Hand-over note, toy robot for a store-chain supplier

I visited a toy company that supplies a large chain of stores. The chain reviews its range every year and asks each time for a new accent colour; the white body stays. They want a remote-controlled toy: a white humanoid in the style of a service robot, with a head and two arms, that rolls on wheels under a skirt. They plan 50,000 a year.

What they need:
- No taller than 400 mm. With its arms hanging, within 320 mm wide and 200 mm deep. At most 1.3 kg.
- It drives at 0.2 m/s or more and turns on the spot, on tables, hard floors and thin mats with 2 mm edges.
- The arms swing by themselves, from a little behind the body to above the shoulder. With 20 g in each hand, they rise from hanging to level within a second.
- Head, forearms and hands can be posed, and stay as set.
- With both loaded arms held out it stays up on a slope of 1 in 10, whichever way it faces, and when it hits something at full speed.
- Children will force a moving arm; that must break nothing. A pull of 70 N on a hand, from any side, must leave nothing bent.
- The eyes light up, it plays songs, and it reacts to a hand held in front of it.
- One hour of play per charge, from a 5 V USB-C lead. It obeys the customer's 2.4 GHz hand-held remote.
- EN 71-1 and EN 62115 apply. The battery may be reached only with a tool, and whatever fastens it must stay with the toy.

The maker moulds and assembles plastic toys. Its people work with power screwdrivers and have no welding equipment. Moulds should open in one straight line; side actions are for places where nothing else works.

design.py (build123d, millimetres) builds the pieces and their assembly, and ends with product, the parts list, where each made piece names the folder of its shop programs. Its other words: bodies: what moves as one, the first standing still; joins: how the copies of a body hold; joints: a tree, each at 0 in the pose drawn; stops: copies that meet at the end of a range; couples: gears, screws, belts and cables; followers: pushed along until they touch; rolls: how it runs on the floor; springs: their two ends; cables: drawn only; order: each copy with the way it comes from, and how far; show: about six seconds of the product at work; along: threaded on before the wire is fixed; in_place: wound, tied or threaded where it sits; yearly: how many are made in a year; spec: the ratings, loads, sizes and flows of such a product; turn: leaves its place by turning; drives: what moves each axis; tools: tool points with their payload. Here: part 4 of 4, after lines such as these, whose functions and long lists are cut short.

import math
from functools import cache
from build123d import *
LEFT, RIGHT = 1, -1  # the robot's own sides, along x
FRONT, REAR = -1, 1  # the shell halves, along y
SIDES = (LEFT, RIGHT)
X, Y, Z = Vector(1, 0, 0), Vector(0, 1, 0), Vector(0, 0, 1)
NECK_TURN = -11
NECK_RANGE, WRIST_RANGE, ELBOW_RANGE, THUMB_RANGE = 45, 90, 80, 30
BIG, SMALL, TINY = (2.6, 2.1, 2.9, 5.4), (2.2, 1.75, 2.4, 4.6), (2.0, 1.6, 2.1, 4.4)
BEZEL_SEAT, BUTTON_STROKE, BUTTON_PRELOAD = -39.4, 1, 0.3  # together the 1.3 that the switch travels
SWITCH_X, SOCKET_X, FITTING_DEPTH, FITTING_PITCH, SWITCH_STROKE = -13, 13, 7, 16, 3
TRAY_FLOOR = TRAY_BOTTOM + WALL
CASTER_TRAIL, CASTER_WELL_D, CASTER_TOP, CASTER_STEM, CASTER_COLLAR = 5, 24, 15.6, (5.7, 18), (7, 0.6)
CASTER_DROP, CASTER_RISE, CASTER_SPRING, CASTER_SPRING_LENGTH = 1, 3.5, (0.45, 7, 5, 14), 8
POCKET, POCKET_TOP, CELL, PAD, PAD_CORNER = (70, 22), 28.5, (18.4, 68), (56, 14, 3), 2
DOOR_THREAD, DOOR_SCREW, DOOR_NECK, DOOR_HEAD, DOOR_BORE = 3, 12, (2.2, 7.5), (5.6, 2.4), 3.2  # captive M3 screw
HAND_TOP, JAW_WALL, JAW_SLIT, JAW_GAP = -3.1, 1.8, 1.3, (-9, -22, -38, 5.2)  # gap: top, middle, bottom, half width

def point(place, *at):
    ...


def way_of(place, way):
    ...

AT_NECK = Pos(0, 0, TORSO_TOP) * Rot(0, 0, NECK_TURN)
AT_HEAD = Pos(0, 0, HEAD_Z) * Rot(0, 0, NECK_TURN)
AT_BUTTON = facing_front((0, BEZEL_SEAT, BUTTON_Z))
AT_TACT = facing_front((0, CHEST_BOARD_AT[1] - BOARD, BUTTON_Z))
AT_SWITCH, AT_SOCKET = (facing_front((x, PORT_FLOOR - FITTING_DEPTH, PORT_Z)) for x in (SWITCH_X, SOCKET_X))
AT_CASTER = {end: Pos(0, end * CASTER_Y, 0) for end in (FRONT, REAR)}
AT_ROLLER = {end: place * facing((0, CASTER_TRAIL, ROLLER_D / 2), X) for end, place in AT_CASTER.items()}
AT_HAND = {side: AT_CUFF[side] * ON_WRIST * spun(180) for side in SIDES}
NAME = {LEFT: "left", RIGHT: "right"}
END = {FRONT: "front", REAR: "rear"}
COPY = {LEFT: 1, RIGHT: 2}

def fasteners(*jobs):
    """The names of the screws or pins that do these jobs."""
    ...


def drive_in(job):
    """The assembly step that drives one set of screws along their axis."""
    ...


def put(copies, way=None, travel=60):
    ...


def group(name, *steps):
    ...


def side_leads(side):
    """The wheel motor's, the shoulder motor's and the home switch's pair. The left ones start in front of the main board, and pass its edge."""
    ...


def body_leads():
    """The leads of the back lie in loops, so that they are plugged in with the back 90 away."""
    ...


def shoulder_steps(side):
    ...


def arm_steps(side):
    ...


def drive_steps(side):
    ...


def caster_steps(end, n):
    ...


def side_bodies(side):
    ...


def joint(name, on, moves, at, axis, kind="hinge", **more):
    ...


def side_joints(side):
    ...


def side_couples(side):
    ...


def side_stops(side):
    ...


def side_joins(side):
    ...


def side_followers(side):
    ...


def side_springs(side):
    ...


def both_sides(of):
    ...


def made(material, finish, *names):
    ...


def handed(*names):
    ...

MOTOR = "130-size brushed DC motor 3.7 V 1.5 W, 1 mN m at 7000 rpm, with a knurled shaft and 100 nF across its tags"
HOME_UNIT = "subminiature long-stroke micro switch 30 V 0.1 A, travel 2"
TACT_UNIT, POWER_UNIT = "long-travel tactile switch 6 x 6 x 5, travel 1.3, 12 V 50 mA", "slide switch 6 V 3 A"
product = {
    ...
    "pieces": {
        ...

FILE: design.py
        **made("acetal (POM)", "white plastic", "Motor plate", "First drive gear", "Axle gear", "Worm", "Shoulder idler", "Clutch plate", "Arm root", "Caster roller"),
        **made("acetal (POM)", "#8a5c36 plastic", "Caster fork", "Elbow cap"),
        **made("PA6", "#e07a28 plastic", "Motor pinion", "Second drive gear", "Worm wheel", "Shoulder gear"),
        **made("PA6", "#8a5c36 plastic", "Detent disc"),
        **made("PA6-GF30", "#8a5c36 plastic", *handed("elbow cup")),  # hollow for the detent: 70 N across the jaw tip put about 110 MPa on its rim
        **made("TPE", "black rubber", "Tyre"),
        **made("foam", "dark grey foam", "Cell pad", "Speaker pad"),  # self-adhesive
        **made("cold-heading steel C10C", "nickel", "Axle", "Roller pin", "Thumb pin"),
        **made("stainless spring steel 301", "stainless steel", "Jaw spring"),
        **made("stainless steel 304", "stainless steel", "Clutch spring", "Detent spring", "Caster spring"),
        **made("FR4", "green", "Main board", "Eye board", "Chest board", "Sensor board"),
        "Motor": {"bought": MOTOR, "finish": "zinc steel", "material": "steel", "grams": 15},
        "Motor rotor": {"bought": MOTOR, "finish": "steel", "material": "steel", "grams": 0.8},
        "Cell": {"bought": "lithium-ion cell 18650 3.7 V 1200 mAh, 5 A, with protection circuit, thermistor and lead", "finish": "blue plastic", "material": "steel", "grams": 38},
        "Cell plug": {"bought": "Micro-Fit 3.0 3-pole wire-to-wire connector, 5 A", "finish": "black plastic", "material": "PA6", "grams": 1.6},  # its two halves drawn as one
        "Speaker": {"bought": "speaker 40 mm 8 ohm 1 W", "finish": "zinc steel", "material": "steel", "grams": 11},
        "Home switch": {"bought": HOME_UNIT, "finish": "black plastic", "material": "PA6", "grams": 0.6},
        "Home plunger": {"bought": HOME_UNIT, "finish": "red plastic", "material": "acetal (POM)", "grams": 0.05},
        "Tact switch": {"bought": TACT_UNIT, "finish": "black plastic", "material": "PA6", "grams": 0.2},
        "Tact plunger": {"bought": TACT_UNIT, "finish": "black plastic", "material": "PA6", "grams": 0.05},
        "Power switch": {"bought": POWER_UNIT, "finish": "nickel", "material": "steel", "grams": 1.5},
        "Power slider": {"bought": POWER_UNIT, "finish": "black plastic", "material": "acetal (POM)", "grams": 0.1},
        "Charging socket": {"bought": "USB Type-C panel socket 5 V 1 A with 5.1 k pull-downs", "finish": "nickel", "material": "steel", "grams": 1.5},
        "Neck ring": {"bought": "ORING 28x2"},
        "Wrist ring": {"bought": "ORING 10x2"},
        "Shell screw": {"bought": "TAPPING 2.6x10"},
        "Small screw": {"bought": "TAPPING 2.2x6.5"},
        "Post screw": {"bought": "TAPPING 2.6x25"},
        "Stem screw": {"bought": "TAPPING 2.6x20"},
        "Door screw": {"bought": "captive pan-head screw DIN 7964 M3 x 12", "finish": "nickel", "material": "steel", "grams": 0.8,
                       "threads": [{"male": True, "d": DOOR_THREAD, "pitch": 0.5, "from": [0, 0, -DOOR_NECK[1]], "to": [0, 0, -DOOR_SCREW]}]},
        "Door nut": {"bought": "ISO4032 M3"},
        "Switch screw": {"bought": "TAPPING 2x10"},
        "Gearbox screw": {"bought": "TAPPING 2.2x16"},
        "Washer screw": {"bought": "washer-head tapping screw 2.6 x 8", "finish": "nickel", "material": "steel", "grams": 0.7,
                         "threads": [{"male": True, "d": BIG[0], "pitch": -1.17, "from": [0, 0, 0], "to": [0, 0, -8]}]},
        "Short pin": {"bought": "ISO2338 2x18"},
        "Long pin": {"bought": "ISO2338 2x20"}},
    "bodies": {
        "frame": ["Tray-1"],
        "head": ["Head front-1", "Head rear-1", "Visor-1", "Eye mask-1", "Eye board-1", "Crest-1", "Ear ring-1", "Ear ring-2", "Ear cap-1", "Ear cap-2", "Neck-1", "Neck ring-1",
                 *fasteners("head", "visor", "eye board", "crest")],
        **side_bodies(LEFT), **side_bodies(RIGHT),
        **{f"{END[end]} caster": [f"Caster fork-{n}", f"Roller pin-{n}", *fasteners(f"{END[end]} caster")] for n, end in enumerate(END, 1)},
        **{f"{END[end]} roller": [f"Caster roller-{n}"] for n, end in enumerate(END, 1)},
        "button": ["Button-1"], "tact plunger": ["Tact plunger-1"], "slider": ["Power slider-1"]},
    "joins": [*both_sides(side_joins), ["Tact switch-1", "Chest board-1", "solder"], ["Cell pad-1", "Battery door-1", "glue"], ["Speaker pad-1", "Speaker clamp-1", "glue"]],
    "joints": [
        joint("neck", "frame", "head", AT_NECK.position, Z, range=[-NECK_RANGE - NECK_TURN, NECK_RANGE - NECK_TURN], holds_by=["Neck ring-1", "Torso front-1"]),
        *both_sides(side_joints),
        joint("front caster", "frame", "front caster", point(AT_CASTER[FRONT], 0, 0, CASTER_TOP), Z),
        joint("rear caster", "frame", "rear caster", point(AT_CASTER[REAR], 0, 0, CASTER_TOP + CASTER_SPRING_LENGTH), Z, "turn-slide",
              range={"slide": [-CASTER_DROP, CASTER_RISE]}, lifted=True),
        *(joint(f"{END[end]} roller", f"{END[end]} caster", f"{END[end]} roller", AT_ROLLER[end].position, X) for end in END),
        joint("button", "frame", "button", AT_BUTTON.position, Y, "slide", range=[0, BUTTON_STROKE]),
        joint("tact plunger", "frame", "tact plunger", AT_TACT.position, Y, "slide", range=[0, BUTTON_STROKE]),
        joint("power", "frame", "slider", AT_SWITCH.position, -X, "slide", range=[0, SWITCH_STROKE], holds_by=["Power slider-1", "Power switch-1"])],
    "stops": [*both_sides(side_stops), *({"joint": "neck", "at": side * NECK_RANGE - NECK_TURN, "between": ["Neck-1", "Torso rear-1"]} for side in SIDES),
              {"joint": "rear caster.slide", "at": -CASTER_DROP, "between": [*fasteners("rear caster"), "Tray-1"]},
              {"joint": "rear caster.slide", "at": CASTER_RISE, "between": ["Caster fork-2", "Tray-1"]}],
    "couples": both_sides(side_couples),
    "followers": [*both_sides(side_followers), {"joint": "tact plunger", "between": ["Tact plunger-1", "Button-1"], "toward": -1}],
    "springs": [*both_sides(side_springs), {"copy": "Caster spring-1", "from": ["frame", list(point(AT_CASTER[REAR], 0, 0, CASTER_TOP + CASTER_SPRING_LENGTH))],
                                            "to": ["rear caster", list(point(AT_CASTER[REAR], 0, 0, CASTER_TOP))]}],
    "drives": [
        *({"joint": f"{NAME[side]} wheel", "by": [f"Motor-{n}", f"Motor rotor-{n}"], "rated": 0.045, "peak": 0.12, "speed": 535, "brake": False} for side, n in COPY.items()),  # held to 0.21 m/s for the dead stop; the motors can give 0.257
        *({"joint": f"{NAME[side]} shoulder", "by": [f"Motor-{n + 2}", f"Motor rotor-{n + 2}"], "rated": 0.15, "peak": 0.3, "speed": 110, "brake": True}
          for side, n in COPY.items())],
    "tools": [{"on": f"Fingers-{n}", "at": list(point(AT_HAND[side], 0, 0, JAW_GAP[1])), "payload_kg": 0.02} for side, n in COPY.items()],
    "rolls": {"along": [0, -1, 0], "wheels": [["left wheel", "Tyre-1"], ["right wheel", "Tyre-2"], ["front roller", "Caster roller-1"], ["rear roller", "Caster roller-2"]]},
    # Rails: VBAT, 3.7 V, 1 A as a rule, 2.1 A in a dance and 4.2 A at most, with every motor at its limit: from the protected 5 A cell through 20 AWG cores, 5 A plugs,
    #        a resettable fuse that holds 2.6 A and two MOSFETs, whose gates the slide switch works; it stops every drive.
    #        When the toy is pushed along, the cell, or a 5.1 V zener, clamps this rail.
    #        +3V3, 0.2 A, from the main board's regulator; VBUS, 5 V and 0.3 A, from the charging socket to the charger and its lamp in the chest.
    # Wheel and shoulder motors: half a DRV8833, a 24 AWG pair and 3 A plugs each. The drivers limit a wheel to 1 A and a shoulder to 0.83 A.
    # The controller reads each current and stops a motor that has stalled for half a second. It ramps the motors and starts them in turn,
    # which keeps VBAT above 3 V, and holds the wheels to their listed speed.
    # Home switches, chest button and lamp, eye lamps, infrared sensor and microphone: the controller's pins, 28 AWG. Speaker: the PAM8302A, a 28 AWG pair.
    # The leads of the tray, the cell and the eyes are 30 to 60 longer than drawn, so that these come away plugged in
    "cables": [*both_sides(side_leads), *body_leads()],
    "order": [
        *both_sides(drive_steps), *caster_steps(FRONT, 1), *caster_steps(REAR, 2), *both_sides(shoulder_steps), *both_sides(arm_steps),
        *(group(f"{NAME[side]} ear", put(f"Ear ring-{n}"), put(f"Ear cap-{n}", way_of(AT_HEAD, -X * side))) for side, n in COPY.items()),
        group("neck", put("Neck-1"), {"put": ["Neck ring-1"], "in_place": "opened"}),  # the ring is stretched over the flange
        group("eyes", put("Eye mask-1"), put("Eye board-1", way_of(AT_HEAD, Y)), drive_in("eye board")),
        group("head", put("Head front-1"), put("Visor-1", way_of(AT_HEAD, Y)), put("@eyes", way_of(AT_HEAD, Y)), drive_in("visor"),
              *(put(name, way_of(AT_HEAD, Y)) for name in ("@left ear", "@right ear", "@neck")), put("Head rear-1", way_of(AT_HEAD, Y), 90), drive_in("head"),
              put("Crest-1", Z), drive_in("crest")),
        group("chest board", put("Chest board-1"), put(["Tact switch-1", "Tact plunger-1"], -Y)),
        group("chest", put("Torso front-1"), put("Button-1", -Y), put("Bezel-1", -Y), put("Chest plate-1", -Y), put("Chest panel-1", -Y), drive_in("trim"),
              put("@chest board", Y), drive_in("chest board"), put("Main board-1", Y), drive_in("main board"),
              put("@left arm", Y, 200), put("@right arm", Y, 200), drive_in("gearbox ears")),
        group("speaker clamp", put("Speaker clamp-1"), put("Speaker pad-1", Y)),
        group("back", put("Torso rear-1"), put("Speaker-1", -Y), put("@speaker clamp", -Y), drive_in("speaker"),
              put(["Power switch-1", "Power slider-1"], -Y), put("Charging socket-1", -Y), drive_in("fittings")),
        group("hip front", put("Hip front-1"), put("Sensor window-1", Y), put("Sensor baffle-1", Y), put("Sensor board-1", Y), drive_in("sensor")),
        group("hip", put("Skirt-1"), put("@hip front", -Y, 90), put("Waist-1", Y, 110), put("Hip rear-1", Y, 90), drive_in("hip")),
        group("door", put("Battery door-1"), put("Cell pad-1", Z)),
        group("base", put("Tray-1"), put("Door nut-1", Z), drive_in("nut keeper"), put("@left drive", Z), put("@right drive", Z), drive_in("drive feet"),
              put("@front caster", -Z), drive_in("front caster"), put("@rear caster", -Z), drive_in("rear caster"),
              put("Cell plug-1", -Z), put("@hip", Z, 90), drive_in("tray")),
        # The chest lies face down in a nest, with its arms screwed in; head and base are laid into it and plugged in, and the back closes it
        put("@chest"), put("@head", Y, 120), put("@base", Y, 240), put("@back", Y, 90), drive_in("torso"), put("Cell-1", -Z),
        {"put": ["@door"], "turn": {"at": [0, -POCKET[1] / 2 - 1.5, TRAY_FLOOR], "axis": [-1, 0, 0], "angle": 20}, "path": [[0, 5, -2], [0, 0, -30]]}, drive_in("door")],
    "show": [
        {"move": {"neck": 35, "left elbow": 40, "right elbow": 20, "left wrist": 80, "right wrist": -80, "left thumb": 28, "right thumb": 28}, "seconds": 1},
        {"move": {"left thumb": 0, "right thumb": 0, "neck": -NECK_TURN}, "seconds": 0.5},
        {"light": True, "seconds": 0.3},
        {"move": {"roll": 250, "left shoulder": 60, "right shoulder": 80}, "seconds": 1.5},
        {"move": {"left shoulder": -55, "right shoulder": 100}, "seconds": 1.2},
        {"move": {"left shoulder": 80, "right shoulder": -35}, "seconds": 1.3},
        {"move": {"left shoulder": 0, "right shoulder": 0, "roll": 0}, "seconds": 1.5}],
    "spec": {"grams": 1000, "volts": 3.7, "watts": 3.7, "run_hours": 1, "size": [None, None, 400]},  # the mass is an estimate
}
